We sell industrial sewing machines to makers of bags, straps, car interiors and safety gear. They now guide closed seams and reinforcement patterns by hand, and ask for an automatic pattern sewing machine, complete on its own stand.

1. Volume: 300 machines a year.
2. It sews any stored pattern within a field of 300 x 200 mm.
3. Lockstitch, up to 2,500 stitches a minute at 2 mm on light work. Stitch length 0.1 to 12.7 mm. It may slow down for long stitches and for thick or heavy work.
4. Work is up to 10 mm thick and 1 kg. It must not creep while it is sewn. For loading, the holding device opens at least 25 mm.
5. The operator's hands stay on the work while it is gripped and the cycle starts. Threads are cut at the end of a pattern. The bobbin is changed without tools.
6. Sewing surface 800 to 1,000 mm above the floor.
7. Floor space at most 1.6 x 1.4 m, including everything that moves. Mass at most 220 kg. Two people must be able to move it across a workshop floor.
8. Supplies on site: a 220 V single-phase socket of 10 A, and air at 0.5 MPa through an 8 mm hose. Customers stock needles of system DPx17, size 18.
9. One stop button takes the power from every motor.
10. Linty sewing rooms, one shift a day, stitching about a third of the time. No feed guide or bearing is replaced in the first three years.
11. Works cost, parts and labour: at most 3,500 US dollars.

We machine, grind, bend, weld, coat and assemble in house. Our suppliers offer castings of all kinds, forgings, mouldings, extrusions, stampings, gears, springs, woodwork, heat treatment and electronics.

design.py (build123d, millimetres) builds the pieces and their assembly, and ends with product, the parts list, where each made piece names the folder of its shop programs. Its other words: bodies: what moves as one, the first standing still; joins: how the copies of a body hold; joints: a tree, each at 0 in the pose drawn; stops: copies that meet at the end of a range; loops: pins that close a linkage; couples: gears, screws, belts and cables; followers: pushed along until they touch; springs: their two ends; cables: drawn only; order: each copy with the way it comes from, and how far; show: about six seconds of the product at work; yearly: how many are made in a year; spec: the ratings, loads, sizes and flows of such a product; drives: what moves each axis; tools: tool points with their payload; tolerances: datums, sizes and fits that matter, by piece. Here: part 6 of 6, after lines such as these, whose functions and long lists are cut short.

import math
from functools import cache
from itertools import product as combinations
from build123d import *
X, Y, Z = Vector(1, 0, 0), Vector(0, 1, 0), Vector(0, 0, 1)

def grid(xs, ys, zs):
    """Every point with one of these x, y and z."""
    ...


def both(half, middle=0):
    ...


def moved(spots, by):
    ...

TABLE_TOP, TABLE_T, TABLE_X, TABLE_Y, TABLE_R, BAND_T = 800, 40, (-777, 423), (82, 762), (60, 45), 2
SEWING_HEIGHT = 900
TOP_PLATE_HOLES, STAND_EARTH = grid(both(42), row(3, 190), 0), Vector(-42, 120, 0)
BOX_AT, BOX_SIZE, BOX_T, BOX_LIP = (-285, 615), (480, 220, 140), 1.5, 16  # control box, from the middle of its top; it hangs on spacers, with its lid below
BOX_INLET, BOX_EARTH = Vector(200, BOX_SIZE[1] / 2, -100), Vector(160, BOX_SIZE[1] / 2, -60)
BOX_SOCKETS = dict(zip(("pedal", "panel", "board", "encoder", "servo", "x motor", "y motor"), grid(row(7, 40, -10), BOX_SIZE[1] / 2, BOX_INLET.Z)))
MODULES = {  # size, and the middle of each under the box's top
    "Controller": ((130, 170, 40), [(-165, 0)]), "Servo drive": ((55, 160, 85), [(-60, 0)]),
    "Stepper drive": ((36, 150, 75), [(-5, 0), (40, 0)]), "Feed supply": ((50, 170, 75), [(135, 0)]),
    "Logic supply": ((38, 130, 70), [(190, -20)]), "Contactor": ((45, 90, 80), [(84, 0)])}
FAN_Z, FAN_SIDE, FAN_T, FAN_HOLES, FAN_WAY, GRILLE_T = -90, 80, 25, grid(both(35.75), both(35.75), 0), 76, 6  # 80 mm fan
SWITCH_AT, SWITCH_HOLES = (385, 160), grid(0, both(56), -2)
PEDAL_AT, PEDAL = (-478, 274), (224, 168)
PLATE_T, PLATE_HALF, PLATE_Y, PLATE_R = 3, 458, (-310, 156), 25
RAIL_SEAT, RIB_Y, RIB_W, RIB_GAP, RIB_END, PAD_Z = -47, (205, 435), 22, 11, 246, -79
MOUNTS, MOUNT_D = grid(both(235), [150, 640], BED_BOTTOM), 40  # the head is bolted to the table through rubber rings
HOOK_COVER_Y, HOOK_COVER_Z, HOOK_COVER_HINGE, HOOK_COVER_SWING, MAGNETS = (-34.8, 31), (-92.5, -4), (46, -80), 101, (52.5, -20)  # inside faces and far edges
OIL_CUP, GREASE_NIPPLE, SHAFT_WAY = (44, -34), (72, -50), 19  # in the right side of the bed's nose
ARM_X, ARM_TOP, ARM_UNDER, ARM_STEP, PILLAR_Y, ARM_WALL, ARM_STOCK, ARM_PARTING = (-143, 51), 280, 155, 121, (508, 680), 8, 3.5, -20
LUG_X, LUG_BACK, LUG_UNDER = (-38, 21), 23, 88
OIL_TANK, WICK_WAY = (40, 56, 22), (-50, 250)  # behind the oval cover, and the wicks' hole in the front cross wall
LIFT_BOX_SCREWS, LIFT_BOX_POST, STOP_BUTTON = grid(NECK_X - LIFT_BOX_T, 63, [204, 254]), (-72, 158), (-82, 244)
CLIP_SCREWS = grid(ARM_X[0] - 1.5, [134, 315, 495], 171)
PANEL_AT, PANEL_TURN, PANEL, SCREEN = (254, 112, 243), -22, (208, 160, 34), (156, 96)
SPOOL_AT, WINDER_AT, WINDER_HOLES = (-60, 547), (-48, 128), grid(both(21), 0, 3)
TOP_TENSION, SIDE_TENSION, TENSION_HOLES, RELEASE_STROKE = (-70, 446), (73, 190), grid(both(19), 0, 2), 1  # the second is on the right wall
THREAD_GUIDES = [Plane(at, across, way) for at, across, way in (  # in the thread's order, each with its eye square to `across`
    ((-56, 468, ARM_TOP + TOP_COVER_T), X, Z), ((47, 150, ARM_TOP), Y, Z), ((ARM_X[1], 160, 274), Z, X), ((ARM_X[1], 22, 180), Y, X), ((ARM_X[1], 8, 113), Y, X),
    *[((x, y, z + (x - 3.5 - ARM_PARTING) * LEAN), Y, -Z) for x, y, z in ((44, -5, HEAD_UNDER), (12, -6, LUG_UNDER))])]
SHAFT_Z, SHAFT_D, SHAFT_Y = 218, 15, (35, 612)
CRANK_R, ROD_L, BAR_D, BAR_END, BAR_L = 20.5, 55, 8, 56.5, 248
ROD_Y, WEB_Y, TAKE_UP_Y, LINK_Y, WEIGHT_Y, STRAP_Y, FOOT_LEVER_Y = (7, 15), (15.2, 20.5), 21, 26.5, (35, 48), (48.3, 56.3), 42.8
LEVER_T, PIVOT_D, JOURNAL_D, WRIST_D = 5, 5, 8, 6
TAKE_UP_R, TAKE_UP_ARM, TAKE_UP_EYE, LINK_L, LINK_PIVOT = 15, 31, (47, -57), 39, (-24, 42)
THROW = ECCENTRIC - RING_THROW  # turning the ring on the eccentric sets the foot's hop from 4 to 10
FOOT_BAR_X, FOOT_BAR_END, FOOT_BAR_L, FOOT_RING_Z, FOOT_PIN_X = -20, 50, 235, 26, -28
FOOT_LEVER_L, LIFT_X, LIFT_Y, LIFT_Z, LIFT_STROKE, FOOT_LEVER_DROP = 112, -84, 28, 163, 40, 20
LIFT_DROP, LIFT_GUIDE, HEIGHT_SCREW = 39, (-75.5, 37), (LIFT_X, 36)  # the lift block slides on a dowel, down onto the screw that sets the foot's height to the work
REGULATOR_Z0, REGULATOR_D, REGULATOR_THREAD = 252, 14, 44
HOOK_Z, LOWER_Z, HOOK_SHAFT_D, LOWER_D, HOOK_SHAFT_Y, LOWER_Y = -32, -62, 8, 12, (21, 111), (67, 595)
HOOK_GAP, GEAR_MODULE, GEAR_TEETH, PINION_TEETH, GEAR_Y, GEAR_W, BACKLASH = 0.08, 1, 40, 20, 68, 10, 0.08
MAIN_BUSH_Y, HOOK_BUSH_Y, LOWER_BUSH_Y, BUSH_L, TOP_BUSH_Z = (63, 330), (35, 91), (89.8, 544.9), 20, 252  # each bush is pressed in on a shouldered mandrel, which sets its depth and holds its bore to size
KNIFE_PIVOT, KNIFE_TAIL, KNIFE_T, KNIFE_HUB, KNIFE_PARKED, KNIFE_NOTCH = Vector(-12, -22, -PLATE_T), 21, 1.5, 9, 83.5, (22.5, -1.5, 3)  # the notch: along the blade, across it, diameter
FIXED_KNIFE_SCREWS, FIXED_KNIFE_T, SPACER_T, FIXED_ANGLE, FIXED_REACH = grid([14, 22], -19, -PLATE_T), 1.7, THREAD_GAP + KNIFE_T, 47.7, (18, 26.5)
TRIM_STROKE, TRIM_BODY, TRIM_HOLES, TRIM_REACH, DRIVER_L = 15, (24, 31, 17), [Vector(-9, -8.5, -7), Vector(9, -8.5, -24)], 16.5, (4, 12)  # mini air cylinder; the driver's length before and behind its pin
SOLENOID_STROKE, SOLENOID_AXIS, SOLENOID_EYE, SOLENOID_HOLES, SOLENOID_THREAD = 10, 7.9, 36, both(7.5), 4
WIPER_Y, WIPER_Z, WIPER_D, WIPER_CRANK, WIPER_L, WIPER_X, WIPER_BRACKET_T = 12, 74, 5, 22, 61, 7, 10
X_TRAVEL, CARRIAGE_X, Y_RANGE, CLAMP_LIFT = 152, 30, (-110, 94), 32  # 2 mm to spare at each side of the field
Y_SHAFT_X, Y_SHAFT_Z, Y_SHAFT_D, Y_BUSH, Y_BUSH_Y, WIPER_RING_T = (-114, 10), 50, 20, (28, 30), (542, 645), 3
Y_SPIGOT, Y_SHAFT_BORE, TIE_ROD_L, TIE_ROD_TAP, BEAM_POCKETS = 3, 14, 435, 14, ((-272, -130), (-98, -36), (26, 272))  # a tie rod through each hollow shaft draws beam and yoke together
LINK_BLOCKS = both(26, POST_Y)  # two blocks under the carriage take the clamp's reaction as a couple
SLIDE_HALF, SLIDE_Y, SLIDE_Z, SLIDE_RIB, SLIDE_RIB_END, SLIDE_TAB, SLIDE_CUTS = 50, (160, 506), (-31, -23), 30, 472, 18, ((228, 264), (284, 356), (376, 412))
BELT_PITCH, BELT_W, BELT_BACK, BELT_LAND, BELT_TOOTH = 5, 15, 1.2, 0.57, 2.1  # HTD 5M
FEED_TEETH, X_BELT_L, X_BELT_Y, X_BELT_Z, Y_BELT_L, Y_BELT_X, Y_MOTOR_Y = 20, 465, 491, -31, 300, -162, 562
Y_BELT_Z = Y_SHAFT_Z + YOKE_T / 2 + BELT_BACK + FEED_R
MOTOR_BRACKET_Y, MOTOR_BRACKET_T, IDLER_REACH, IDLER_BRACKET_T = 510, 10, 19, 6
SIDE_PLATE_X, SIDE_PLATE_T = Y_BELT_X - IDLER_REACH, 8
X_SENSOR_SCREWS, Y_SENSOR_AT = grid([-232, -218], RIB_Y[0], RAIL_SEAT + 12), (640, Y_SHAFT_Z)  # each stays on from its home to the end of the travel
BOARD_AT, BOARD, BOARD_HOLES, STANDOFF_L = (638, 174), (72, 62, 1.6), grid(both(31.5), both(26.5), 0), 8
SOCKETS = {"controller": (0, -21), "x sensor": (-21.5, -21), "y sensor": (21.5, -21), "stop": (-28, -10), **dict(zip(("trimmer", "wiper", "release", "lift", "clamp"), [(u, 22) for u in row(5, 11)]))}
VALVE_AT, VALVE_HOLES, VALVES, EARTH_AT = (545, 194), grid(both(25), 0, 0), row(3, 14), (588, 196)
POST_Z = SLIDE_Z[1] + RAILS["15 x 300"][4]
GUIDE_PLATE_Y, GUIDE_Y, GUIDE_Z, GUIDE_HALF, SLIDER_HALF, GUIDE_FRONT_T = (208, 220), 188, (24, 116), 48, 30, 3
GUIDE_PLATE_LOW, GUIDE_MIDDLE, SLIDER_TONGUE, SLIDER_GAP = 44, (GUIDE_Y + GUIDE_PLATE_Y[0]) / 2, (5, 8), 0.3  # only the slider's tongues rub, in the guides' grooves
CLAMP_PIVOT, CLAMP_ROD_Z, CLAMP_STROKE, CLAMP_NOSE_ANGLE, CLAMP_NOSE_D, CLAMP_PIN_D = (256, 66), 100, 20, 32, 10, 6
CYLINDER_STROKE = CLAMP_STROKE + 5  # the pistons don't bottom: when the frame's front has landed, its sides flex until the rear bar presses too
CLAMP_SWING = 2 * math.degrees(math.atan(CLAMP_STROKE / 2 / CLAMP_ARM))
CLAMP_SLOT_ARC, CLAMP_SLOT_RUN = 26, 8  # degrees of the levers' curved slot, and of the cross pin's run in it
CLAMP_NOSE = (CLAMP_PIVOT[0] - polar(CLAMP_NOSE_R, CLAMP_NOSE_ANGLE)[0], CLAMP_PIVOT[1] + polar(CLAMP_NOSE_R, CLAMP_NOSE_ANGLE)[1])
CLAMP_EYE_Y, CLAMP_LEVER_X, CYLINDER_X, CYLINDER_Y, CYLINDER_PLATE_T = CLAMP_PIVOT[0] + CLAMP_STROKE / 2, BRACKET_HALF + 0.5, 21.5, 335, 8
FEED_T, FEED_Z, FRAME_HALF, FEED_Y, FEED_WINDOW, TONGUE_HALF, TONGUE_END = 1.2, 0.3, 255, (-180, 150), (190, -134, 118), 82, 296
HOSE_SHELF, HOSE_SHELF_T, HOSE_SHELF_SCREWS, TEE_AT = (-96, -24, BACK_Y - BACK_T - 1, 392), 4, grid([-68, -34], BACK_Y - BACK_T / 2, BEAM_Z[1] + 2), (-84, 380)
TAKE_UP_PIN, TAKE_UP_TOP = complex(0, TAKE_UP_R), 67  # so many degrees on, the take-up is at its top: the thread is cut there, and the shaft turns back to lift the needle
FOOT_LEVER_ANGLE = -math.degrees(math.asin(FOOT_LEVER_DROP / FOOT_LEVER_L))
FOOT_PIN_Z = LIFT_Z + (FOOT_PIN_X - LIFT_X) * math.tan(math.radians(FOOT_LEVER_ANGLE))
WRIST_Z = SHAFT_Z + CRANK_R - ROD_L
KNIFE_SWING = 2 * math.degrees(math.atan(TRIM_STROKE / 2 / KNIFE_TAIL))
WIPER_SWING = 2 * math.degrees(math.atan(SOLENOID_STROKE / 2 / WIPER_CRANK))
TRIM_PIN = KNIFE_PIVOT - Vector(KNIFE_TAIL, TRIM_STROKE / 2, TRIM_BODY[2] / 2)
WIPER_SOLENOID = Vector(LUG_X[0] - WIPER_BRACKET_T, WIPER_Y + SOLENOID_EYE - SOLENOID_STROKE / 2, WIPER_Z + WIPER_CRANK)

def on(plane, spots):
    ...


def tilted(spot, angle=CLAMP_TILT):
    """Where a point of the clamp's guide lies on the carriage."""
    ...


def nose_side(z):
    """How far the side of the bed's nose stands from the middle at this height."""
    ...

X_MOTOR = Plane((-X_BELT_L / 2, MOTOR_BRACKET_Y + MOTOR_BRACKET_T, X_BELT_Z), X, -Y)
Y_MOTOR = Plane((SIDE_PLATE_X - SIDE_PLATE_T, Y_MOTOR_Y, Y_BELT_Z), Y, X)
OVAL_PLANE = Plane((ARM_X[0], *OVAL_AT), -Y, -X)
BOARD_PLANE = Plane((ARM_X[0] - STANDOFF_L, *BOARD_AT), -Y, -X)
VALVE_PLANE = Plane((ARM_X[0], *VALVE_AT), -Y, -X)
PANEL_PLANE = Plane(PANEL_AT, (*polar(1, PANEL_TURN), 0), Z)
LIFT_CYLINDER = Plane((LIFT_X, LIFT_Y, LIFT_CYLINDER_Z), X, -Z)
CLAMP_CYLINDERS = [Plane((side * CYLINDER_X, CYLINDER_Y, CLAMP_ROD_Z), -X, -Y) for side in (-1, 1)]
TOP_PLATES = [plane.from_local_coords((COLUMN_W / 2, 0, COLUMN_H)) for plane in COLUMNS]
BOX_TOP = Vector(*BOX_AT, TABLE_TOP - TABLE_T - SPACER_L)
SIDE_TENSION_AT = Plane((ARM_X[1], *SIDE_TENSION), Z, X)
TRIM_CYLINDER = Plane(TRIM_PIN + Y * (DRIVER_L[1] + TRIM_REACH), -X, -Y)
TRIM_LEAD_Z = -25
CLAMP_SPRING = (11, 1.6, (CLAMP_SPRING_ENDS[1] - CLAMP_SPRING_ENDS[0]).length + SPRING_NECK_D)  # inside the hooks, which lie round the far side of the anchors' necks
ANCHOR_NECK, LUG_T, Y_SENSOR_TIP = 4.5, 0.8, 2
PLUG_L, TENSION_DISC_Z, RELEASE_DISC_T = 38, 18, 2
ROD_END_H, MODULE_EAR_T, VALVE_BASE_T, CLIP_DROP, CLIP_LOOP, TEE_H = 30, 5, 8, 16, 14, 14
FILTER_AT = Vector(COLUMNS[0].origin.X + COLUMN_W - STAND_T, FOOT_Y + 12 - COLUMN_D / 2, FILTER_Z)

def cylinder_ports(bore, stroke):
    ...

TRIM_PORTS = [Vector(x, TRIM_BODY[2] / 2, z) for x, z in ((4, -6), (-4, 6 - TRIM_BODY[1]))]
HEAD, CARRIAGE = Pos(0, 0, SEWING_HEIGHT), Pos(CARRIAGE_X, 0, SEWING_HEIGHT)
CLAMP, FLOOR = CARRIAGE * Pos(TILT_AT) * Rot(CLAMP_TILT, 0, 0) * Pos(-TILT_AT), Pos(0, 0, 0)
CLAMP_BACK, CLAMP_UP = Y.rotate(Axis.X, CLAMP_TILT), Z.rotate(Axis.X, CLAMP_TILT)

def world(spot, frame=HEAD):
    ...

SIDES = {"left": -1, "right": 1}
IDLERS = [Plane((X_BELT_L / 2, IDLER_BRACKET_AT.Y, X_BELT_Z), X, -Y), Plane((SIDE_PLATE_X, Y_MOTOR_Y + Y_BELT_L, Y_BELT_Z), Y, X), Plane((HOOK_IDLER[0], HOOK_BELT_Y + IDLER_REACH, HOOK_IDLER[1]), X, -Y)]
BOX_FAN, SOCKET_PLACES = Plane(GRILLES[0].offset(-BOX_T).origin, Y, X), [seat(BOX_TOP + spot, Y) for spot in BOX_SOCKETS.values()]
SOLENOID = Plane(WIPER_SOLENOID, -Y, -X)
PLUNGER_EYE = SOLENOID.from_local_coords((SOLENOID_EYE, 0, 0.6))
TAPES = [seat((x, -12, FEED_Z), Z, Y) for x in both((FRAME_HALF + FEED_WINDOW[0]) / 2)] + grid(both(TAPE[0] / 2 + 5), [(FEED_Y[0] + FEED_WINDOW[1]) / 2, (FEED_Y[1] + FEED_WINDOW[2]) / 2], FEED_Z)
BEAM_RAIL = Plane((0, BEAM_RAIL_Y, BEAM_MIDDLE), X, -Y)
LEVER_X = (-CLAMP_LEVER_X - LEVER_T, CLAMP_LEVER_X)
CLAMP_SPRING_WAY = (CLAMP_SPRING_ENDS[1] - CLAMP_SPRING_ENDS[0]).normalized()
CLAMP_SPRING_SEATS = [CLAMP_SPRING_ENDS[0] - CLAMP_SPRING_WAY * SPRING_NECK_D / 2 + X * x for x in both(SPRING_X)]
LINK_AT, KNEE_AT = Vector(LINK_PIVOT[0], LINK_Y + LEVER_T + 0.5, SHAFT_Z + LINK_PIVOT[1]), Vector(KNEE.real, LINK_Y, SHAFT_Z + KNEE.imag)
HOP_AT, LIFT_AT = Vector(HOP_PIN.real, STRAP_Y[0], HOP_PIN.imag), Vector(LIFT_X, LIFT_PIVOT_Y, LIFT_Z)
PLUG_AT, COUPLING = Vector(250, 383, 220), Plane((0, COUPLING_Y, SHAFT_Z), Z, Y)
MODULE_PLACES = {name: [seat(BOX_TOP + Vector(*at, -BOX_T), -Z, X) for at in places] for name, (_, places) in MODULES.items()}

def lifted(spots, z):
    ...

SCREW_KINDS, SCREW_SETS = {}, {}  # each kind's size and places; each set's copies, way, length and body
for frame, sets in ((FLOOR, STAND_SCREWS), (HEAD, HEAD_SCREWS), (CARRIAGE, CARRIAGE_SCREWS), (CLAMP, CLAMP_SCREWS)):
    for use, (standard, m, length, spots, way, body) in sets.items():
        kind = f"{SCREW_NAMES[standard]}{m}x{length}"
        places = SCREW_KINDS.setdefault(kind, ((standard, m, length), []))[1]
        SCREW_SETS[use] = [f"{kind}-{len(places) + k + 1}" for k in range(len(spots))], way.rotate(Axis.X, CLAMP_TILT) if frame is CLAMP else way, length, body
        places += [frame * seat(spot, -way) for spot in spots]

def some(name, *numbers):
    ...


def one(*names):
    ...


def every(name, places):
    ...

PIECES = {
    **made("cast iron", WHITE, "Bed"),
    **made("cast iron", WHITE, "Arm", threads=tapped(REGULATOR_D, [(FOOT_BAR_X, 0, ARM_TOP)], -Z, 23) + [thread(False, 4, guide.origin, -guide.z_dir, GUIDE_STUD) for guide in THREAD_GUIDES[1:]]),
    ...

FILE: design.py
BODIES = {
    "frame": [],
    "mains plug": one("Mains plug"), "hook cover": one("Hook cover") + some("Magnet", 1, 2), "tension release": one("Release disc"),
    "main shaft": one("Main shaft", "Crank", "Eccentric ring", "Hop bearing inner ring", "Needle crank", "Upper pulley", "Coupling", "Servo rotor", "Handwheel", "Bearing inner ring") + some("Main collar", 1, 2),
    "needle rod": one("Needle rod", "Needle bearing", "Wrist bearing"), "needle bar": one("Needle bar", "Bar clamp", "Bar guide", "Needle"),
    "take-up lever": ["Take-up lever-1", "Needle bearing-2", "Pivot bush-2"], "take-up link": ["Take-up link-1", "Pivot bush-1", "Link screw-2"],
    "hop rod": ["Hop rod-1", "Hop bearing outer ring-1", "Link screw-3"], "foot lever": one("Foot lever") + some("Pivot bush", 3, 4), "foot bar": one("Foot bar", "Foot clamp", "Inner foot", "Dowel 5x12"),
    "lifter": one("Lift piston", "Lift block") + ["Link screw-4"],
    "lower shaft": one("Lower shaft", "Lower pulley", "Hook gear"), "hook": one("Hook shaft", "Hook pinion", "Hook collar", "Hook"), "hook idler": ["Idler wheel-3"],
    "knife": one("Moving knife"), "knife plunger": one("Trim piston", "Knife driver", "Dowel 3x12"),
    "wiper": one("Wiper", "Wiper shaft", "Wiper crank"), "wiper plunger": one("Plunger", "Dowel 2x10"),
    "x rotor": one("Stepper rotor", "Feed pulley"), "y rotor": ["Stepper rotor-2", "Feed pulley-2"], "x idler": ["Idler wheel-1"], "y idler": ["Idler wheel-2"],
    "beam": one("Beam", "Beam rail", "Yoke") + some("Y shaft", 1, 2) + some("Shaft stud", 1, 2) + some("Nut M6", 5, 6) + some("Beam cap", 1, 2) + some("Buffer", 3, 4) + ["Belt jaw-2"],
    "x slide": one("X slide", "Left sheet", "Right sheet", "Link rail", "Belt jaw", "Belt clamp") + some("X block", 1, 2, 3, 4),
    "carriage": one("Carriage post", "Post shim", "Carriage base", "Carriage back", "Hose shelf", "Hose tee", "Hose collet", "Clamp bracket", "Cylinder plate", "Guide plate", "Guide front", "Feed plate", "Tongue bar")
    + [copy for name in ("Link block", "Beam block", "Clamp cylinder", "Lever screw", "Slider guide", "Spring anchor 25", "Clamp spring") for copy in some(name, 1, 2)] + every("Slide tape", TAPES),
    "clamp": one("Clamp slider", "Frame holder", "Clamp frame"),
    "left lever": one("Clamp lever", "Spring anchor 16"), "right lever": ["Clamp lever-2", "Spring anchor 16-2"],
    "clamp rods": ["Cross pin-1"] + [copy for name in ("Clamp piston", "Stud", "Nut M6", "Rod end", "E-clip") for copy in some(name, 1, 2)]}
for copies, _, _, body in SCREW_SETS.values():
    BODIES[body] += copies


def joint(name, kind, base, moves, at, axis, span=None, frame=HEAD, **more):
    return {"name": name, "type": kind, "on": base, "moves": moves, "at": world(at, frame), "axis": list(axis), **({"range": span} if span else {}), **more}


def loop(first, second, at, axis, along=None, frame=HEAD):
    return {"between": [first, second], "at": world(at, frame), "axis": list(axis), **({"type": "slot", "along": list(along)} if along else {})}


def put(copies, way=None, travel=0, **more):
    return {"put": [copies] if isinstance(copies, str) else copies, **({"from": list(way), "travel": travel} if way else {}), **more}


def lead_in(copies, *moves):
    return put(copies, path=[list(move) for move in moves])


def drive(*uses, reach=2):
    return [put(SCREW_SETS[use][0], -SCREW_SETS[use][1], SCREW_SETS[use][2] + reach) for use in uses]


def group(name, *steps):
    return {"group": name, "steps": list(steps)}


STAND_ORDER = [
    put(one("Low rail")), put(some("Stand foot", 1, 2), Z, 80), put(some("Castor pad", 1, 2, 3, 4), -Z, 40), put(one("Left column", "Right column"), Z, 50), put(some("Top plate", 1, 2), Z, 30),
    put(some("Tube plug", 1, 2), -Y, 30), put(some("Tube plug", 3, 4), Y, 30),
    *[put([f"{kind} fork-{k}", f"{kind} wheel-{k}"], -Z, 30) for kind in ("Castor", "Brake castor") for k in (1, 2)],
    put("Cross beam-1", Y, 60), lead_in(SCREW_SETS["cross beam"][0][:2], -Y * 50, X * 100, -Y * 300), lead_in(SCREW_SETS["cross beam"][0][2:], -Y * 50, -X * 100, -Y * 300),
    put(some("Nut M8", 1, 2, 3, 4), Y, 20),
    lead_in("Filter regulator-1", Y * 40, X * 80), *drive("filter"),
    group("table", put("Table-1"), put("Edge band-1", in_place="wound")), put("@table", Z, 60), *drive("table"),
    put("Earth lug-3", -Z, 10), *drive("stand earth"), put("Power switch-1", -Z, 30), *drive("switch")]
CONTROL_ORDER = [
    group("controls", put("Control box-1"), put("Earth lug-1", -Y, 10), *drive("box earth"), put("Earth lug-4", Y, 10), put("Nut M4-1", Y, 10),
          put(one("Cable gland") + every("Socket", BOX_SOCKETS), Y, 15), put(one("Gland nut") + every("Socket nut", BOX_SOCKETS), -Y, 15),
          put("Filter grille-2", X, 10), *drive("outlet"), put(some("Nut M4", 6, 7, 8, 9), -X, 10), put(one(*MODULES) + ["Stepper drive-2"], -Z, 150), *drive("modules"),
          put(one("Fan frame", "Fan rotor"), -Z, 100), put("Filter grille-1", -X, 10), *drive("fan"), put(some("Nut M4", 2, 3, 4, 5), X, 10)),
    put(some("Plate spacer", 5, 6, 7, 8), -Z, 20), put("@controls", -Z, 60), *drive("control box"), put("Box lid-1", -Z, 20), *drive("box lid"), put(every("Lead plug", BOX_SOCKETS), Y, 15)]
BED_ORDER = [
    put("Bed-1"), put("Small bush-1", -Y, 100), lead_in("Small bush-2", Y * 30, Z * 60), put("Lower bush-1", -Y, 150), put("Lower bush-2", Y, 150),
    put(one("Hook gear", "Lower pulley"), Z, 100), put("Lower shaft-1", Y, 630), *drive("gear", "lower pulley"), put("Hole plug 19-1", Y, 15), put("Hole plug 19-2", -Y, 15),
    put(one("Hook pinion", "Hook collar"), Z, 50), put("Hook shaft-1", -Y, 160), *drive("pinion", "hook collar"),
    put(one("Hook", "Hook basket", "Bobbin case"), -Y, 80), *drive("hook 1", "hook 2"), put("Basket finger-1", Z, 30), *drive("finger"),
    put(some("X rail", 1, 2), Z, 60), *drive("x rails"), lead_in(some("X block", 1, 2), -X * 230, Z * 60), lead_in(some("X block", 3, 4), X * 170, Z * 60),
    put(some("Stop block", 1, 2) + ["X sensor-1"], Z, 60), *drive("stop blocks", "x sensor"), put("Buffer-1", X, 10), put("Buffer-2", -X, 10),
    group("x motor", put("X motor bracket-1"), put(one("Stepper stator", "Stepper rotor"), Y, 50), *drive("x motor"), put("Feed pulley-1", -Y, 40), *drive("x pulley")), put("@x motor", Z, 100), *drive("x motor bracket"),
    group("x idler", put("X idler bracket-1"), put(one("Idler axle", "Idler wheel"), -Y, 25), put("Nut M8-5", Y, 20)), put("@x idler", Z, 100), *drive("x idler bracket"),
    group("x slide", put("X slide-1"), put("Link rail-1", Z, 40), *drive("link rail"), put("Link block-1", Y, 200), put("Link block-2", Y, 150)), put("@x slide", Z, 50), *drive("x slide"),
    put("Belt jaw-1", Z, 30), put("X belt-1", in_place="wound"), put("Belt clamp-1", Z, 30), *drive("x belt"),
    put("Carriage post-1", Z, 30), *drive("post"), put(one("Left sheet", "Right sheet"), Z, 20), *drive("sheets"),
    group("trimmer", put("Needle plate-1"), put("Needle hole guide-1", Z, 10), put(one("Wave washer", "Knife spacer"), -Z, 10), put("Moving knife-1", -Z, 10), put("Fixed knife-1", -Z, 10), put("Knife screw-1", -Z, 10), *drive("fixed knife"),
          group("knife cylinder", put(one("Trim cylinder", "Trim piston")), put("Knife driver-1", -Y, 10), put("Dowel 3x12-1", Z, 15)), put("@knife cylinder", -Z, 20), *drive("trim cylinder")),
    put("@trimmer", Z, 30), *drive("needle plate"), put(some("Dowel 8x24", 1, 2), Z, 20)]
ARM_ORDER = [
    put("Arm-1"), put("Main bush-1", -Y, 110), put("Main bush-2", Y, 380), put(one("Bearing outer ring", "Bearing inner ring"), Y, 160),
    put(some("Small bush", 3, 4), -Z, 30), put("Small bush-5", Z, 40), *drive("bush lock 6", "bush lock 3"),
    put(some("Linear bush", 1, 3), Y, 160), put(some("Linear bush", 2, 4), Y, 50), put(some("Wiper ring", 1, 2), -Y, 15), put(some("Wiper ring", 3, 4), Y, 15),
    lead_in("Oil tank-1", X * 70, Y * 40, Z * 100), put("Oval cover-1", -X, 20), *drive("oval cover", "oil tank", "oil hole"),
    group("hook idler", put("Idler post-1"), put(["Idler axle-3", "Idler wheel-3"], -Y, 25)), put("@hook idler", -Z, 160), put("Washer M8-1", Y, 10), *drive("hook idler"),
    lead_in("Main collar-1", -Y * 10, Z * 100), lead_in("Main collar-2", Y * 10, Z * 100), put("Upper pulley-1", Z, 100), put("Main shaft-1", Y, 660), *drive("front collar", "rear collar", "upper pulley"),
    lead_in("Link post-1", -Y * 14, -Z * 20, -Y * 90), *drive("link post", reach=12),
    group("crank", put("Hop rod-1"), put(one("Hop bearing outer ring", "Hop bearing inner ring"), Y, 12), put("Eccentric ring-1", Y, 20), put("Crank-1", -Y, 20), *drive("eccentric ring")),
    lead_in("@crank", -Y * 32, -Z * 4, -Y * 60), lead_in(SCREW_SETS["crank"][0], -Z * 34, -Y * 80),
    group("lifter", put(one("Lift cylinder", "Lift piston")), put("Lift shelf-1", Z, 10), *drive("lift cylinder"), put("Lift block-1", -Z, 10), *drive("lift block"),
          group("foot lever", put("Foot lever-1"), put(some("Pivot bush", 3, 4), -Y, 10)), put("@foot lever", Y, 10), put("Link screw-4", Y, 15)),
    put("@lifter", -X.rotate(Axis.Y, -FOOT_LEVER_ANGLE), 130), *drive("lift shelf"), put("Link screw-3", -Y, 80),
    group("link", put("Take-up link-1"), put("Pivot bush-1", Y, 10)), lead_in("@link", -Y * 8, -Z * 14, -Y * 50), put("Link screw-1", -Y, 60),
    group("take-up", put("Take-up lever-1"), put(["Needle bearing-2", "Pivot bush-2"], Y, 12)), lead_in("@take-up", -X * 36 - Z * 12, -Y * 2, -Y * 60), lead_in("Link screw-2", -Y * 11, -Z * 14, -Y * 40),
    put("Needle crank-1", -Y, 70), *drive("needle crank"), group("needle rod", put("Needle rod-1"), put(one("Needle bearing", "Wrist bearing"), -Y, 12)), put("@needle rod", -Y, 40),
    put("Bar clamp-1", -Y, 40), put("Needle bar-1", Z, 240), *drive("bar clamp"), put("Bar guide-1", -Z, 15),
    group("foot clamp", put("Foot clamp-1"), put("Dowel 5x12-1", Y, 15)), put("@foot clamp", -Y, 70), put("Presser spring-1", -Y, 30), put("Foot bar-1", Z, 240), *drive("foot clamp"),
    put("Dowel 5x70-1", -Z, 80), *drive("foot guide"), put("Lock nut-1", Z, 20), put("Presser knob-1", Z, 45),
    put("Needle-1", -Z, 15), *drive("needle"), put("Inner foot-1", -Z, 15), *drive("inner foot"),
    group("wiper", put("Wiper bracket-1"), put("Wiper shaft-1", X, 25), put("Wiper crank-1", -X, 15), *drive("wiper crank"),
          group("wiper solenoid", put(one("Solenoid", "Plunger")), put("Dowel 2x10-1", X, 15)), put("@wiper solenoid", -X, 20), *drive("wiper solenoid")),
    put("@wiper", -X, 120), *drive("wiper bracket"),
    group("lift stop", put("Lift stop-1"), put("Dowel 6x60-1", Z, 15), *drive("foot height"), put("Nut M5-1", -Z, 25)), put("@lift stop", -Z, 70), *drive("lift stop")]
CARRIAGE_ORDER = [
    group("carriage", put("Clamp bracket-1"), put("Cylinder plate-1", Y, 60), *drive("cylinder plate"), put("Carriage back-1", Y, 20), *drive("back"), put("Carriage base-1", -Z, 20), *drive("base"),
          put("Hose shelf-1", Z, 20), *drive("hose shelf"), put(one("Hose tee", "Hose collet"), Z, 10), *[put([f"Clamp cylinder-{k}", f"Clamp piston-{k}"], Y, 70) for k in (1, 2)], *drive("cylinders")),
    lead_in("@carriage", -Y * 30, X * 450), lead_in(SCREW_SETS["back to blocks"][0][:4], -Y * 20, -X * 400), lead_in(SCREW_SETS["back to blocks"][0][4:], -Y * 20, X * 400),
    put("Post shim-1", -Y, 100), lead_in(SCREW_SETS["base to post"][0][:2], Z * 40, -X * 300), lead_in(SCREW_SETS["base to post"][0][2:], Z * 40, X * 300),
    put("Spring anchor 25-1", -X, 300), put("Spring anchor 25-2", X, 300),
    *[step for k, side in ((1, -1), (2, 1)) for step in (
        *[lead_in(f"{name}-{k}", -Y * 25, X * side * 300) for name in ("Stud", "Nut M6", "Rod end")],
        group(f"lever {k}", put(f"Clamp lever-{k}"), put(f"Spring anchor 16-{k}", X * side, 10)), lead_in(f"@lever {k}", -Y * 40, X * side * 300), put([f"Lever screw-{k}", f"Clamp spring-{k}"], X * side, 300))],
    put("Cross pin-1", X, 300), lead_in("E-clip-1", Z * 15, -X * 300), lead_in("E-clip-2", Z * 15, X * 300), lead_in("Guide plate-1", -CLAMP_BACK * 30, X * 300), *drive("guide plate", reach=50),
    lead_in("Clamp slider-1", -CLAMP_BACK * 30, X * 300), put("Slider guide-1", -X, 300), put("Slider guide-2", X, 300), put("Guide front-1", X, 300), *drive("guides", reach=40)]
FEED_ORDER = [
    group("beam", put("Beam-1"), put(some("Shaft stud", 1, 2), Y, 20), put(some("Y shaft", 1, 2), Y, TIE_ROD_L), put("Buffer-3", Y, 10),
          put("Beam rail-1", -Y, 20), *drive("beam rail"), put("Beam block-1", -X, 290), put("Beam block-2", X, 230),
          put("Beam cap-1", -X, 10), put("Beam cap-2", X, 10), *drive("left beam cap", "right beam cap")),
    put("@beam", -Y, 340), group("yoke", put("Yoke-1"), put("Buffer-4", -Y, 10)), put("@yoke", Y, 140), put(some("Nut M6", 5, 6), Y, 15),
    group("y motor", put("Y motor plate-1"), put(["Stepper stator-2", "Stepper rotor-2"], -X, 50), *drive("y motor"), put("Feed pulley-2", X, 40), *drive("y pulley"),
          put(["Idler axle-2", "Idler wheel-2"], X, 25), put("Nut M8-6", -X, 20), put("Y sensor-1", -X, 15)),
    put(some("Plate spacer", 1, 2, 3, 4), -X, 50), put("@y motor", -X, 60), *drive("y motor plate"), put("Y belt-1", in_place="wound"), lead_in("Belt jaw-2", Z * 5, X * 40), *drive("y belt"),
    *CARRIAGE_ORDER]
COVER_ORDER = [
    *[step for k, (name, side) in enumerate(SIDES.items(), 1) for step in (put(f"Middle support-{k}", X * side, 30), *drive(f"{name} middle support"), put(f"Side support-{k}", X * side, 30), *drive(f"{name} side support"))],
    put(one("Oil cup", "Grease nipple"), X, 10), group("hook cover", put("Hook cover-1"), put(some("Magnet", 1, 2), Y, 10)), put("@hook cover", -Y, 100), put("Link screw-5", -X, 15), put("Link screw-6", X, 15),
    lead_in("Work plate-1", Z * 5, -Y * 40, Z * 2), *drive("work plate"),
    group("feed plate", put("Feed plate-1"), put(every("Slide tape", TAPES), -Z, 5)), lead_in("@feed plate", Z * 3, X * 400), put("Tongue bar-1", X, 200), *drive("feed plate"),
    group("frame", put("Frame holder-1"), put("Clamp frame-1", -CLAMP_UP, 20), *drive("frame")), lead_in("@frame", -CLAMP_UP * 30, X * 600), *drive("holder"), lead_in("Wiper-1", X * 30, -Y * 60, Z * 300), *drive("wiper"),
    put("Valve block-1", -X, 60), *drive("valves"), put(some("Standoff", 1, 2, 3, 4), -X, 15), put("Junction board-1", -X, 20), *drive("board"), put("Earth lug-2", -X, 10), *drive("head earth"),
    group("housing", put("Housing-1"), put("Housing front-1", -Y, 10), put("Housing back-1", Y, 10), put("Edge trim-1", X, 40)), put("@housing", -X, 220), *drive("housing top", "housing front"),
    group("rear cover", put("Rear cover-1"), put("Rear floor-1", -Z, 10)), lead_in("@rear cover", -X * 10, Y * 250),
    *drive("rear cover"), put("Bed cover-1", Z, 20), *drive("bed cover"), put("Motor cover-1", Y, 120), *drive("motor cover"), put("Handwheel-1", Y, 25), *drive("handwheel"),
    group("top cover", put("Top cover-1"), put(one("Spool pin", "Tension post", "Thread guide"), Z, 15), put(some("Nut M6", 3, 4) + ["Nut M4-10"], -Z, 10)), put("@top cover", Z, 20), *drive("top cover"),
    put("Bobbin winder-1", Z, 20), *drive("winder"), put("Side cover-1", -X, 20), *drive("side cover"),
    put(every("Cable clip", CLIP_SCREWS), -X, 20), *drive("clips"), put("Cover post-1", -X, 40), *drive("cover post"),
    group("lift cover", put("Lift cover-1"), put(one("Stop switch", "Stop button"), -Y, 30), put("Stop nut-1", Y, 25)), put("@lift cover", -X, 60), *drive("lift cover side", "lift cover front"),
    put("Face cover-1", -Y, 20), *drive("face cover"), put("Screw cap-1", -Y, 10), *[put(f"Hole plug 10-{k}", way, 15) for k, way in enumerate((-Y, Z, X), 1)],
    put("Take-up guard-1", X, 40), *drive("guard"), *[put(f"Thread guide-{k}", guide.z_dir, 10) for k, guide in enumerate(THREAD_GUIDES[1:], 2)],
    *[put(copy, Z, 40) for copy in some("Tension disc", 1, 2) + one("Tension spring", "Tension nut")], put(one("Tension body", "Release disc", "Check spring"), X, 15), *drive("tension"),
    put("Dowel 5x12-2", -Y, 15), put("Needle guard-1", -Y, 60), put("Guard screw-1", -Y, 15),
    group("panel", put("Panel arm-1"), put(one("Panel case", "Panel screen"), -PANEL_PLANE.y_dir, 20), *drive("panel")), put("@panel", X, 30), *drive("panel arm")]


def cable(d, finish, *points, frame=HEAD, carried=0, first="frame"):
    """A cable or hose through the points; it starts on the body `first`, and its last `carried` points ride on the carriage."""
    spots = [Vector(world(point, CARRIAGE if k >= len(points) - carried else frame)) for k, point in enumerate(points)]
    legs = [(b - a).normalized() for a, b in zip(spots, spots[1:])]
    ways = [(before + after).normalized() for before, after in zip(legs[:1] + legs, legs + legs[-1:])]
    return {"d": d, "finish": finish, "through": [["carriage" if k >= len(points) - carried else "frame" if k else first, world(spot, FLOOR), world(way, FLOOR)] for k, (spot, way) in enumerate(zip(spots, ways))]}


def terminal(name, y, copy=0):
    """A place on a module's terminal strip, y from its middle."""
    return MODULE_PLACES[name][copy].position + Vector(0, y, -MODULES[name][0][2] - 6)


def jumper(d, finish, start, end, z=604):
    """A wire that hangs between two terminals in the control box."""
    return cable(d, finish, start, *lifted([start + (end - start) * share for share in (0.25, 0.75)], z), end, frame=FLOOR)


def to_socket(d, finish, start, name, z):
    """From a terminal to the back of a socket in the control box's wall."""
    end = BOX_TOP + BOX_SOCKETS[name] - Y * 12
    return cable(d, finish, start, (start.X + (end.X - start.X) / 4, start.Y + 8, z), (end.X - math.copysign(8, end.X - start.X), end.Y - 26, (z + end.Z) / 2), end - Y * 4, end, frame=FLOOR)


def from_plug(name, frame=HEAD):
    """Out of a plug behind the control box, and up over the box's top."""
    return [BOX_TOP + BOX_SOCKETS[name] + Vector(0, PLUG_L + y, z) - frame.position for y, z in ((0, 0), (5, 0), (32, 30), (32, 88), (0, 119))]


def socket(name):
    """The last two points of a lead to one of the board's plugs."""
    return [BOARD_PLANE.from_local_coords((*SOCKETS[name], out)) for out in (26, BOARD[2] + 7)]


def riser(name, x, y):
    """From a plug through the table and the bed, up the pillar."""
    return [*from_plug(name), (x - 34, y + 14, -159), (x, y, -130), (x, y, -90), (x, y, 100)]


def along_arm(dx, dz):
    """From the housing's notch through the clips on the arm's lower left edge."""
    x, z = ARM_X[0] - 1.5 - CLIP_LOOP / 2 + dx, CLIP_SCREWS[0].Z - CLIP_DROP + dz
    return [(x, y, z) for y in (525, 495, 330, 300, 150, 126)]


LEAD, GREY, RED, EARTH = "black rubber", "grey rubber", "#e0402c rubber", "#9bc53a rubber"
INLET, (INNER_LUG, OUTER_LUG) = BOX_TOP + BOX_INLET, [BOX_TOP + BOX_EARTH + Vector(0, y, -9) for y in (-BOX_T - LUG_T, LUG_T)]
SWITCH_BACK = Vector(SWITCH_AT[0], SWITCH_AT[1] + 47, TABLE_TOP - TABLE_T - 36)
VALVE_UNDER, COILS = VALVE_AT[1] - 17, on(VALVE_PLANE, grid(VALVES, 0, 52))
TANK_TOP, WICK = OVAL_PLANE.from_local_coords((0, OIL_TANK[1] / 2, -ARM_WALL - OIL_TANK[2] / 2)), "#d9d2b4 fabric"
# Supply: 220 V 6 A from the plug through the two-pole switch to the logic supply, and on through the contactor to the feed supply and the servo drive, each with its own fuse; box, head and stand are earthed.
# 220 V 4.5 A: servo drive to the 750 W servo, by a power and an encoder lead. 60 V 10 A: feed supply to two stepper drives, each to its motor (6 A, with encoder) by one lead.
# 24 V 4 A: logic supply to the controller, and from it to the pedal, the junction board and the panel. Each lead from outside ends in its own keyed plug on the box.
# The board switches the trimmer, clamp and lift valves (0.1 A each), the wiper's solenoid (0.85 A in pulses) and the tension release (0.2 A), and passes on both home sensors.
# The stop button's first contact feeds the contactor's coil (0.1 A), trimmer, wiper and release. From the coil's terminals on the controller the same line feeds the fan (0.1 A) and, by a pair of its own in the panel's lead, the winder (0.13 A, through a diode).
# So pressing the button takes their power and that of servo and steppers; its second contact tells the controller.
# Clamp and foot stay as they are on a stop, since a needle may stand in the work; the pedal still opens the clamp. Their valves' plugs are JST PH; those of the coils that the stop cuts are JST XH.
# Air: the shop's hose plugs onto the filter regulator, which gives 0.5 MPa to the valve block. Its 3/2 valve fills or vents both clamp cylinders; a 5/2 valve each feeds the lift and the trimmer cylinder. Its flow controls are set to 0.2 s a stroke of clamp and foot.
# Oil: wicks lead from the tank to both main bushes, the crank and the needle bar, and from the cup through bush and shaft to the hook's race. The hook's gears run in grease.
CABLES = [
    cable(7, LEAD, PLUG_AT, (250, 385, 262), (256, 368, 365), (262, 300, 440), (262, 262, 520), (295, 250, 620), (350, 245, 705), SWITCH_BACK - X * 12, frame=FLOOR, first="mains plug"),
    cable(7, LEAD, SWITCH_BACK + X * 12, (385, 248, 700), (310, 262, 615), (272, 256, 544), (270, 267, 469), (270, 344, 369), (266, 492, 359), (262, 590, 405), (250, 645, 450), (170, 730, 560), (40, 790, 618),
          INLET + Vector(30, 66, 0), INLET + Y * 32, INLET + Y * 20, INLET - Y * 10, INLET - Vector(4, 70, 4), terminal("Logic supply", 30), frame=FLOOR),
    jumper(5, LEAD, terminal("Logic supply", 10), terminal("Contactor", -10)), jumper(5, LEAD, terminal("Contactor", 10), terminal("Feed supply", 25), 616), jumper(5, LEAD, terminal("Contactor", 22), terminal("Servo drive", -5), 602),
    *[jumper(4, RED, terminal("Feed supply", -65 + 9 * k), terminal("Stepper drive", -58 + 9 * k, k), 604 + 8 * k) for k in (0, 1)],
    jumper(4, RED, terminal("Logic supply", -48), terminal("Controller", -68), 606), jumper(3, RED, terminal("Controller", -52), terminal("Contactor", -26), 608),
    *[jumper(4, GREY, terminal("Controller", y), terminal(name, y, k), 612 - 6 * n) for n, (name, k, y) in enumerate((("Servo drive", 0, -16), ("Stepper drive", 0, -23), ("Stepper drive", 1, -30)))],
    *[to_socket(d, finish, terminal(module, y, k), name, z) for d, finish, module, k, y, name, z in (
        (5, GREY, "Controller", 0, 55, "pedal", 640), (5, LEAD, "Controller", 0, 40, "panel", 630), (6, GREY, "Controller", 0, 25, "board", 612), (5, GREY, "Servo drive", 0, 40, "encoder", 610),
        (7, LEAD, "Servo drive", 0, 20, "servo", 602), (7, LEAD, "Stepper drive", 0, 30, "x motor", 612), (7, LEAD, "Stepper drive", 1, 35, "y motor", 612))],
    cable(3, EARTH, terminal("Logic supply", 45), (-102, 660, 626), (-118, 700, 626), INNER_LUG - Vector(0, 4, 12), INNER_LUG, frame=FLOOR),
    cable(3, EARTH, OUTER_LUG, OUTER_LUG + Vector(6, 14, -8), (-90, 765, 670), (40, 785, 735), (170, 790, 748), (255, 700, 750), (266, 650, 752), TOP_PLATES[1] + STAND_EARTH + Vector(0, 9, -LUG_T), frame=FLOOR),
    *[cable(1.5, finish, BOX_FAN.from_local_coords((-FAN_SIDE / 2, v, 5)), (-512, 562, 634 + v), (-470, 562, 646 + v), terminal("Controller", 2 * v - 40), frame=FLOOR) for finish, v in ((RED, 1.5), (LEAD, -1.5))],
    cable(3, EARTH, OUTER_LUG - HEAD.position, (-131, 740, -253), (-136, 752, -225), (-132, 745, -172), (-110, 680, -159), (-80, 610, -156), (-76, 592, -130), (-76, 592, 110), (-100, 592, 158), (-139, 592, 164), (-152, 590, 176),
          (ARM_X[0] - LUG_T, EARTH_AT[0], EARTH_AT[1] - 9)),
    cable(7, LEAD, *riser("servo", -92, 606), (-92, 618, 160), (-92, 650, 196), (-95, 685, 198), (-82, 712, 208), (-40, 700, 218)),
    cable(5, GREY, *riser("encoder", -82, 616), (-82, 622, 160), (-86, 650, 194), (-87, 685, 196), (-70, 722, 204), (-30, 726, 218)),
    cable(7, LEAD, *riser("y motor", -90, 574), (-105, 574, 134), (-139, 574, 143), (-200, 572, 150), (-250, 566, 148), (-270, 562, Y_BELT_Z + 43)),
    cable(7, LEAD, *riser("x motor", -90, 583), (-105, 583, 134), (-139, 583, 143), (-200, 588, 146), (-234, 625, 130), (-234, 654, 70), (-234, 656, X_BELT_Z + 28)),
    cable(6, GREY, *riser("board", -90, 592), (-105, 592, 136), (-139, 592, 146), (-175, 600, 150), (-196, 622, 153), *socket("controller")),
    cable(5, LEAD, *from_plug("panel", FLOOR)[:2], (-360, 796, 634), (-300, 808, 672), (-100, 808, 735), (35, 798, 765), (68, 790, 850), (70, 730, 1000), (63, 610, 1085), (62, 540, 1093), (62, 440, 1095), (68, 360, 1095),
          (150, 230, 1080), (270, 150, 1060), (318, 122, 1048), (346, 104, 1048), (340, 96, 1068), frame=FLOOR),
    cable(3, LEAD, (WINDER_AT[0] + 28, WINDER_AT[1], ARM_TOP + 2), (20, 130, 286), (55, 135, 284), (75, 150, 275), (130, 180, 280), *on(PANEL_PLANE, grid(-80, [PANEL[2] + 16, PANEL[2]], 40))),
    cable(5, GREY, (-520, PEDAL_AT[1] + PEDAL[1] / 2 - 3, 825), (-516, 400, 812), (-530, 445, 804), (-576, 440, 803), (-613, 401, 803), (-616, 356, 803), (-590, 314, 803), (-540, 296, 803), (-450, 280, 803), (-370, 276, 803),
          (-340, 230, 803), (-360, 150, 803), (-372, 96, 806), (-364, 66, 790), (-350, 64, 752), (-365, 90, 738), (-400, 220, 742), (-415, 500, 742), *from_plug("pedal", FLOOR)[::-1], frame=FLOOR),
    cable(6, RED, FILTER_AT + Vector(-17, 62, 0), (-578, 440, 548), (-530, 445, 556), (-492, 430, 595), (-478, 462, 660), (-466, 484, 720), (-430, 530, 733), (-250, 558, 736),
          (-115, 562, 738), (-76, 574, 775), (-76, 574, 1010), (-100, 574, 1052), (-139, 575, 1059), (-165, 572, 1060), (-168, 557, 1066), (-168, 550, SEWING_HEIGHT + VALVE_UNDER), frame=FLOOR),
    cable(6, LEAD, (-162, 543, VALVE_UNDER), (-162, 530, 164), (-162, 506, 164), (-188, 476, 184), (-233, 455, 184), (-264, 440, 152), (-262, 420, 108),
          (-200, 384, 74), (TEE_AT[0] - 27, TEE_AT[1], HOSE_SHELF_SCREWS[0].Z + HOSE_SHELF_T + TEE_H), carried=2),
    *[cable(4, RED, (TEE_AT[0] + 20, TEE_AT[1] + y, HOSE_SHELF_SCREWS[0].Z + HOSE_SHELF_T + TEE_H), (-52, TEE_AT[1] + y, 90), (-50, TEE_AT[1] + y, 124), *over, plane.from_local_coords(cylinder_ports(25, CYLINDER_STROKE)[1] - Y * 7) - X * 4,
            carried=4 + len(over)) for y, plane, over in ((5.5, CLAMP_CYLINDERS[0], []), (-5.5, CLAMP_CYLINDERS[1], [(-20, 376, 134)]))],
    *[cable(3, LEAD, coil_end, coil_end + Vector(-12, 6, 0), (-205, 585, z), *socket(name)) for coil_end, name, z in zip(COILS, ("trimmer", "clamp", "lift"), (202, 196, 190))],
    *[cable(4, LEAD, (x, 528, VALVE_UNDER), *along_arm(2.6, dz)[1:], (-130, 100, 143 + dz), (-96, 80, 140 + dz), (-94, 56, 141 + dz), (-96, y, 160), *rise, port - X * 4)
      for x, dz, y, rise, port in zip((-152, -148), (2.6, -2.6), (51, 47), ([], [(-98, 47, 220)]), on(LIFT_CYLINDER, moved(cylinder_ports(16, LIFT_STROKE), -Y * 6)))],
    cable(4, LEAD, *socket("stop")[::-1], (-205, 615, 178), (-200, 570, 162), (-165, 545, 158), *along_arm(-2.6, 2.6), (-134, 96, 140), (-98, 76, 130), (-96, 58, 129), (-103, 40, 134), (-103, 14, 165), (-101, 4, 215),
          (STOP_BUTTON[0] - 6, 3, STOP_BUTTON[1] - 6)),
    cable(3, LEAD, *socket("wiper")[::-1], (-212, 625, 180), (-205, 570, 157), (-165, 545, 152), *along_arm(-2.6, -2.6), (-134, 94, 134), (-90, 72, 122), (-70, 64, 112), (-60, 63, 100), WIPER_SOLENOID + Vector(-8, 15, 0)),
    cable(3, LEAD, *socket("release")[::-1], (-208, 620, 184), (-202, 570, 160), (-165, 545, 155), *along_arm(0, 0), (-132, 104, 142), (-100, 100, 143), (20, 92, 143), (54, 82, 146), (62, 75, 164), SIDE_TENSION_AT.from_local_coords((-8, -10, 8))),
    *[cable(4, RED, port + Y * 3, *grid(TRIM_PIN.X + k, [33, 70, 110, 118], TRIM_LEAD_Z), (-60, 150, k - 55), (-150, 170, k - 74), (-245, 176, k - 74), (-268, 215, k - 74), (-272, 320, k - 72), *grid(-279.3, [450, 520, 620], k - 58),
            (-278, 655, k - 30), (k - 262, 666, 40), (k - 245, 660, 120), (-205, 600, k + 138), (k - 162, 564, 156), (k - 158, 559, VALVE_UNDER))
      for k, port in zip(both(2.2), on(TRIM_CYLINDER, moved(TRIM_PORTS, Y * 5)))],
    cable(3, LEAD, (X_SENSOR_SCREWS[0].X - 6, RIB_Y[0], RAIL_SEAT + 6), (-256, 212, -42), (-272, 260, -44), *grid(-279.5, [400, 476, 510, 560, 620], -45), (-277, 650, -14), (-254, 660, 60), (-205, 660, 140), *socket("x sensor")),
    *[cable(2, WICK, TANK_TOP + Y * y, TANK_TOP + Vector(10, y - 4, 8), *way) for y, way in (
        (-12, [(-70, 112, 252), *grid(WICK_WAY[0] - 1.2, [86, 62], WICK_WAY[1]), (-48, 26, 251), (-38, 13, 254), (-12, 11, 256), (-2, 11, 249)]),
        (-4, [(-68, 116, 255), *grid(WICK_WAY[0] + 1.2, [86, 62], WICK_WAY[1]), (-46, 26, 254), (-36, 12, 258), (-10, 10, 260), (0, 7.5, 256)]),
        (4, [(-40, 125, 250), (-6, 92, 238), (0, 85.2, 228)]), (12, [(-60, 240, 252), (-8, 318, 244), (0, 329, 233)]))],
    cable(2, WICK, *grid([nose_side(OIL_CUP[1]) - 7, 6.3], *OIL_CUP)),
    cable(3, LEAD, (SIDE_PLATE_X + Y_SENSOR_TIP - 30, *Y_SENSOR_AT), (-221, 641, 72), (-216, 640, 110), (-196, 618, 140), *socket("y sensor"))]

product = {
    "name": "Programmable pattern sewing machine 3020",
    "yearly": 300,
    "pieces": PIECES,
    "bodies": BODIES,
    "joins": [
        *[[f"Stand foot-{k}", copy, "weld"] for k, leg in enumerate(one("Left column", "Right column"), 1) for copy in (leg, "Low rail-1", *some("Castor pad", 2 * k - 1, 2 * k))],
        ["Top plate-1", "Left column-1", "weld"], ["Top plate-2", "Right column-1", "weld"], *[[f"Tube plug-{k}", f"Stand foot-{2 - k % 2}", "press"] for k in (1, 2, 3, 4)],
        ["Edge band-1", "Table-1", "glue"], ["Pedal base-1", "Table-1", "rests"], ["Thread cone-1", "Top cover-1", "rests"],
        ["Housing front-1", "Housing-1", "weld"], ["Housing back-1", "Housing-1", "weld"], ["Rear floor-1", "Rear cover-1", "weld"], ["Edge trim-1", "Housing front-1", "clamp"], ["Panel screen-1", "Panel case-1", "glue"],
        *[[copy, "Bed-1", "press"] for copy in some("Dowel 8x24", 1, 2) + some("Lower bush", 1, 2) + some("Small bush", 1, 2) + some("Hole plug 19", 1, 2)],
        *[[copy, "Arm-1", "press"] for copy in some("Main bush", 1, 2) + some("Small bush", 3, 4, 5) + some("Linear bush", 1, 2, 3, 4) + some("Wiper ring", 1, 2, 3, 4) + some("Hole plug 10", 2, 3) + one("Bearing outer ring")],
        ["Hole plug 10-1", "Face cover-1", "press"], ["Dowel 5x12-2", "Face cover-1", "press"], ["Screw cap-1", SCREW_SETS["face cover"][0][2], "press"], ["Needle hole guide-1", "Needle plate-1", "press"], ["Bar guide-1", "Needle bar-1", "press"],
        *[[copy, f"{link}-1", "press"] for link, copies in (("Needle rod", one("Needle bearing", "Wrist bearing")), ("Take-up lever", ["Needle bearing-2", "Pivot bush-2"]), ("Take-up link", one("Pivot bush")),
          ("Foot lever", some("Pivot bush", 3, 4)), ("Hop rod", one("Hop bearing outer ring")), ("Eccentric ring", one("Hop bearing inner ring"))) for copy in copies],
        *[[copy, "Hook cover-1", "glue"] for copy in some("Magnet", 1, 2)], *[[copy, "Feed plate-1", "glue"] for copy in every("Slide tape", TAPES)],
        ["Bearing inner ring-1", "Main shaft-1", "press"],
        ["Dowel 5x12-1", "Foot clamp-1", "press"], ["Dowel 6x60-1", "Lift stop-1", "press"], ["Dowel 3x12-1", "Knife driver-1", "press"], ["Dowel 2x10-1", "Plunger-1", "press"], ["Tension disc-1", "Tension post-1", "press"],
        *[pair for k in (1, 2) for pair in ([f"Spring anchor 16-{k}", f"Clamp lever-{k}", "press"], [f"Spring anchor 25-{k}", "Clamp bracket-1", "press"])]],

    "joints": [
        joint("main shaft", "hinge", "frame", "main shaft", (0, MAIN_BUSH_Y[0], SHAFT_Z), Y, after={"foot lift": -LIFT_DROP}),
        joint("y feed", "slide", "frame", "beam", (Y_SHAFT_X[1], Y_BUSH_Y[0], Y_SHAFT_Z), Y, list(Y_RANGE)),
        joint("x feed", "slide", "beam", "carriage", BEAM_RAIL.origin, X, both(X_TRAVEL, -CARRIAGE_X), CARRIAGE),
        joint("clamp", "slide", "carriage", "clamp", tilted((0, GUIDE_MIDDLE, sum(GUIDE_Z) / 2)), CLAMP_UP, [-CLAMP_LIFT, 0], CARRIAGE),
        joint("foot lift", "slide", "frame", "lifter", LIFT_CYLINDER.origin, Z, [-LIFT_DROP, 0]),
        joint("trimmer", "hinge", "frame", "knife", KNIFE_PIVOT - Z * (SPACER_T - KNIFE_T / 2), Z, [-KNIFE_SWING, 0]),
        joint("wiper", "hinge", "frame", "wiper", (LUG_X[0] - WIPER_BRACKET_T / 2, WIPER_Y, WIPER_Z), X, [-WIPER_SWING, 0]),
        joint("tension release", "slide", "frame", "tension release", SIDE_TENSION_AT.offset(TENSION_DISC_Z).origin, X, [0, RELEASE_STROKE]),
        joint("hook cover", "hinge", "frame", "hook cover", (0, *HOOK_COVER_HINGE), X, [0, HOOK_COVER_SWING], holds_by=one("Magnet", "Bed")),
        joint("crank pin", "hinge", "main shaft", "needle rod", (0, sum(ROD_Y) / 2, SHAFT_Z + CRANK_R), Y),
        joint("needle bar", "slide", "frame", "needle bar", (0, 0, LUG_UNDER + BUSH_L / 2), Z, [-2 * CRANK_R, 0]),
        joint("take-up", "hinge", "main shaft", "take-up lever", (0, TAKE_UP_Y + LEVER_T / 2, SHAFT_Z + TAKE_UP_R), Y),
        joint("take-up link", "hinge", "frame", "take-up link", LINK_AT - Y * 3, Y),
        joint("eccentric", "hinge", "main shaft", "hop rod", (0, sum(STRAP_Y) / 2, SHAFT_Z + THROW), Y),
        joint("foot lever", "hinge", "lifter", "foot lever", (LIFT_X, FOOT_LEVER_Y + LEVER_T / 2, LIFT_Z), Y),
        joint("inner foot", "slide", "frame", "foot bar", (FOOT_BAR_X, 0, LUG_UNDER + BUSH_L / 2), Z, [-FOOT_RING_Z, 0]),
        joint("lower shaft", "hinge", "frame", "lower shaft", (0, LOWER_BUSH_Y[1], LOWER_Z), Y),
        joint("hook", "hinge", "frame", "hook", (0, HOOK_BUSH_Y[0], HOOK_Z), Y),
        joint("knife plunger", "slide", "frame", "knife plunger", TRIM_CYLINDER.origin, Y, [0, TRIM_STROKE]),
        joint("wiper plunger", "slide", "frame", "wiper plunger", SOLENOID.from_local_coords((0, 0, SOLENOID_AXIS)), Y, [0, SOLENOID_STROKE]),
        joint("x slide", "slide", "frame", "x slide", (0, RIB_Y[1], SLIDE_Z[0]), X, both(X_TRAVEL, -CARRIAGE_X), CARRIAGE),
        *[joint(name, "hinge", "frame", name, plane.origin, plane.z_dir) for name, plane in (("x rotor", X_MOTOR), ("y rotor", Y_MOTOR))],
        *[joint(name, "hinge", "frame", name, plane.offset(IDLER_REACH).origin, plane.z_dir) for name, plane in zip(("x idler", "y idler", "hook idler"), IDLERS)],
        *[joint(f"{name} lever", "hinge", "carriage", f"{name} lever", (x + LEVER_T / 2, *CLAMP_PIVOT), X, None, CARRIAGE) for name, x in zip(SIDES, LEVER_X)],
        joint("mains plug", "ball", "frame", "mains plug", PLUG_AT, Z, [-10, 10], FLOOR, slack=True),
        joint("clamp rods", "slide", "carriage", "clamp rods", CLAMP_CYLINDERS[0].origin, Y, [-CYLINDER_STROKE, 0], CARRIAGE)],
    "loops": [
        loop("needle rod", "needle bar", (0, sum(ROD_Y) / 2, WRIST_Z), Y),
        loop("take-up lever", "take-up link", KNEE_AT - Y * 3, Y),
        loop("foot lever", "hop rod", HOP_AT - Y * 3, Y),
        loop("knife", "knife plunger", lifted([TRIM_PIN], KNIFE_T / 2 - SPACER_T - PLATE_T)[0], Z, X.rotate(Axis.Z, KNIFE_SWING / 2)),
        loop("wiper", "wiper plunger", PLUNGER_EYE - X * 2, X, Z.rotate(Axis.X, WIPER_SWING / 2)),
        loop("x slide", "carriage", (0, LINK_BLOCKS[0], POST_Z - 8), Z, Y, CARRIAGE),
        *[pair for name, x in zip(SIDES, LEVER_X) for pair in (
            loop("clamp", f"{name} lever", (x + LEVER_T / 2, *CLAMP_NOSE), X, CLAMP_BACK, CARRIAGE),
            loop(f"{name} lever", "clamp rods", (x + LEVER_T / 2, CLAMP_EYE_Y, CLAMP_ROD_Z), X, Z.rotate(Axis.X, CLAMP_SLOT_RUN / 2 - CLAMP_SWING), CARRIAGE))]],
    "followers": [{"joint": "inner foot", "between": one("Dowel 5x12", "Foot lever"), "toward": -1}],
    "couples": [
        {"follows": "lower shaft", "drive": "main shaft", "between": one("Lower pulley", "Upper pulley"), "belt": "Hook belt-1"},
        {"follows": "hook idler", "drive": "main shaft", "between": ["Idler wheel-3", "Upper pulley-1"], "belt": "Hook belt-1"},
        {"follows": "hook", "drive": "lower shaft", "ratio": -GEAR_TEETH / PINION_TEETH, "between": one("Hook pinion", "Hook gear")},
        {"follows": "x rotor", "drive": "x slide", "ratio": -360 / (FEED_TEETH * BELT_PITCH), "between": one("Feed pulley", "Belt jaw"), "belt": "X belt-1"},
        {"follows": "y rotor", "drive": "y feed", "ratio": 360 / (FEED_TEETH * BELT_PITCH), "between": ["Feed pulley-2", "Belt jaw-2"], "belt": "Y belt-1"},
        {"follows": "x idler", "drive": "x rotor", "between": one("Idler wheel", "Feed pulley"), "belt": "X belt-1"},
        {"follows": "y idler", "drive": "y rotor", "between": ["Idler wheel-2", "Feed pulley-2"], "belt": "Y belt-1"}],
    "stops": [
        {"joint": "y feed", "at": Y_RANGE[1], "between": ["Buffer-3", "Arm-1"]}, {"joint": "y feed", "at": Y_RANGE[0], "between": ["Buffer-4", "Arm-1"]},
        {"joint": "x feed", "at": -X_TRAVEL - CARRIAGE_X, "between": one("X slide", "Buffer")}, {"joint": "x feed", "at": X_TRAVEL - CARRIAGE_X, "between": ["X slide-1", "Buffer-2"]},
        {"joint": "clamp", "at": -CLAMP_LIFT, "between": one("Clamp frame", "Feed plate")}, {"joint": "clamp", "at": 0, "between": one("Clamp slider", "Guide front")},
        {"joint": "foot lift", "at": -LIFT_DROP, "between": one("Lift block") + SCREW_SETS["foot height"][0]}, {"joint": "foot lift", "at": 0, "between": one("Lift piston", "Lift cylinder")},
        *[{"joint": "tension release", "at": at, "between": one("Release disc", "Tension body")} for at in (0, RELEASE_STROKE)], {"joint": "hook cover", "at": HOOK_COVER_SWING, "between": one("Hook cover", "Bed")}],
    "springs": [
        {"copy": "Presser spring-1", "from": ["frame", world((FOOT_BAR_X, 0, REGULATOR_Z0))], "to": ["foot bar", world((FOOT_BAR_X, 0, FOOT_PIN_Z + 7))]},
        *[{"copy": f"Clamp spring-{k}", "from": ["carriage", world(spot, CARRIAGE)], "to": [f"{name} lever", world(spot + CLAMP_SPRING_WAY * CLAMP_SPRING[2], CARRIAGE)]}
          for k, (name, spot) in enumerate(zip(SIDES, CLAMP_SPRING_SEATS), 1)]],
    "drives": [
        {"joint": "main shaft", "by": one("Servo stator", "Servo rotor"), "rated": 2.9, "peak": 7.2, "speed": 15000},
        {"joint": "x feed", "by": one("Stepper stator", "Stepper rotor"), "rated": 410, "peak": 620, "speed": 500},  # stitches of 2 mm at 2,500 rpm ask 540 N, or 390 N r.m.s.; the controller slows for heavy work, and to 800 rpm for 12.7 mm
        {"joint": "y feed", "by": ["Stepper stator-2", "Stepper rotor-2"], "rated": 410, "peak": 620, "speed": 500},
        {"joint": "clamp", "by": one("Clamp cylinder", "Clamp piston"), "rated": 220, "peak": 280, "speed": 160},
        {"joint": "foot lift", "by": one("Lift cylinder", "Lift piston"), "rated": 65, "peak": 75, "speed": 200},
        {"joint": "trimmer", "by": one("Trim cylinder", "Trim piston"), "rated": 0.8, "peak": 1, "speed": 800},
        {"joint": "tension release", "by": one("Tension body", "Release disc"), "rated": 15, "peak": 25, "speed": 50},
        {"joint": "wiper", "by": one("Solenoid", "Plunger"), "rated": 0.035, "peak": 0.35, "speed": 500}],
    "tools": [{"on": "Feed plate-1", "at": world((0, 0, FEED_Z + FEED_T), CARRIAGE), "payload_kg": 1}],
    "cables": CABLES,
    "tolerances": {"together": [["Bed", "Arm"]]},
    "order": [
        *STAND_ORDER,
        group("head", *BED_ORDER, group("arm", *ARM_ORDER), put("@arm", Z, 60), *drive("arm"), put("Hook belt-1", in_place="threaded"),  # with its idler let go, the belt slips onto the flangeless lower pulley; it is drawn tight
              group("servo", put(one("Servo stator", "Servo rotor")), put("Coupling-1", -Y, 30), *drive("coupling rear")), put("@servo", Y, 100), *drive("servo", "coupling front"), *FEED_ORDER, *COVER_ORDER),
        put(every("Rubber mount", MOUNTS), Z, 20), put("@head", Z, 60), put(every("Wide washer M6", MOUNTS), -Z, 10), *drive("head"), put("Belt guard-1", -Z, 20), *drive("belt guard"), *CONTROL_ORDER,
        *[step for k, side in ((1, -1), (2, 1)) for step in (put(f"Hinge block-{k}", X * side, 40), put(f"Hinge pin-{k}", X * side, 55))], *drive("hinges"), *drive("left hinge pin", "right hinge pin", reach=8),
        put(one("Pedal base", "Clamp treadle", "Start treadle"), -X, 200), put(one("Thread cone", "Thread"), Z, 100), put("Mains plug-1", -Y, 100)],
    "show": [
        {"move": {"clamp": -CLAMP_LIFT}, "seconds": 0.4}, {"move": {"x feed": -130, "y feed": -70}, "seconds": 0.6}, {"move": {"foot lift": -LIFT_DROP, "main shaft": 0}, "seconds": 0.3},
        *[{"move": {"main shaft": 720 * k, "x feed": x, "y feed": y, "foot lift": -LIFT_DROP}, "seconds": 0.9, "steady": True} for k, (x, y) in enumerate([(70, -70), (70, 60), (-130, 60), (-130, -70)], 1)],
        {"move": {"main shaft": 2880 + TAKE_UP_TOP, "trimmer": -KNIFE_SWING, "tension release": RELEASE_STROKE, "foot lift": -LIFT_DROP}, "seconds": 0.3},
        {"move": {"main shaft": 2880, "trimmer": 0, "tension release": 0, "foot lift": 0}, "seconds": 0.3}, {"move": {"wiper": -WIPER_SWING}, "seconds": 0.2},
        {"move": {"wiper": 0, "x feed": 0, "y feed": 0}, "seconds": 0.6}, {"move": {"clamp": 0}, "seconds": 0.4}],
    "spec": {"grams": 195000, "volts": 220, "watts": 1300,
             "flows": [{"of": "oil", "bar": 0, "in": world((nose_side(OIL_CUP[1]) + 21, *OIL_CUP)), "out": world((HOOK_SHAFT_D + 2, *OIL_CUP)), "bore": 3}]},  # from the cup to the hook's bush
}
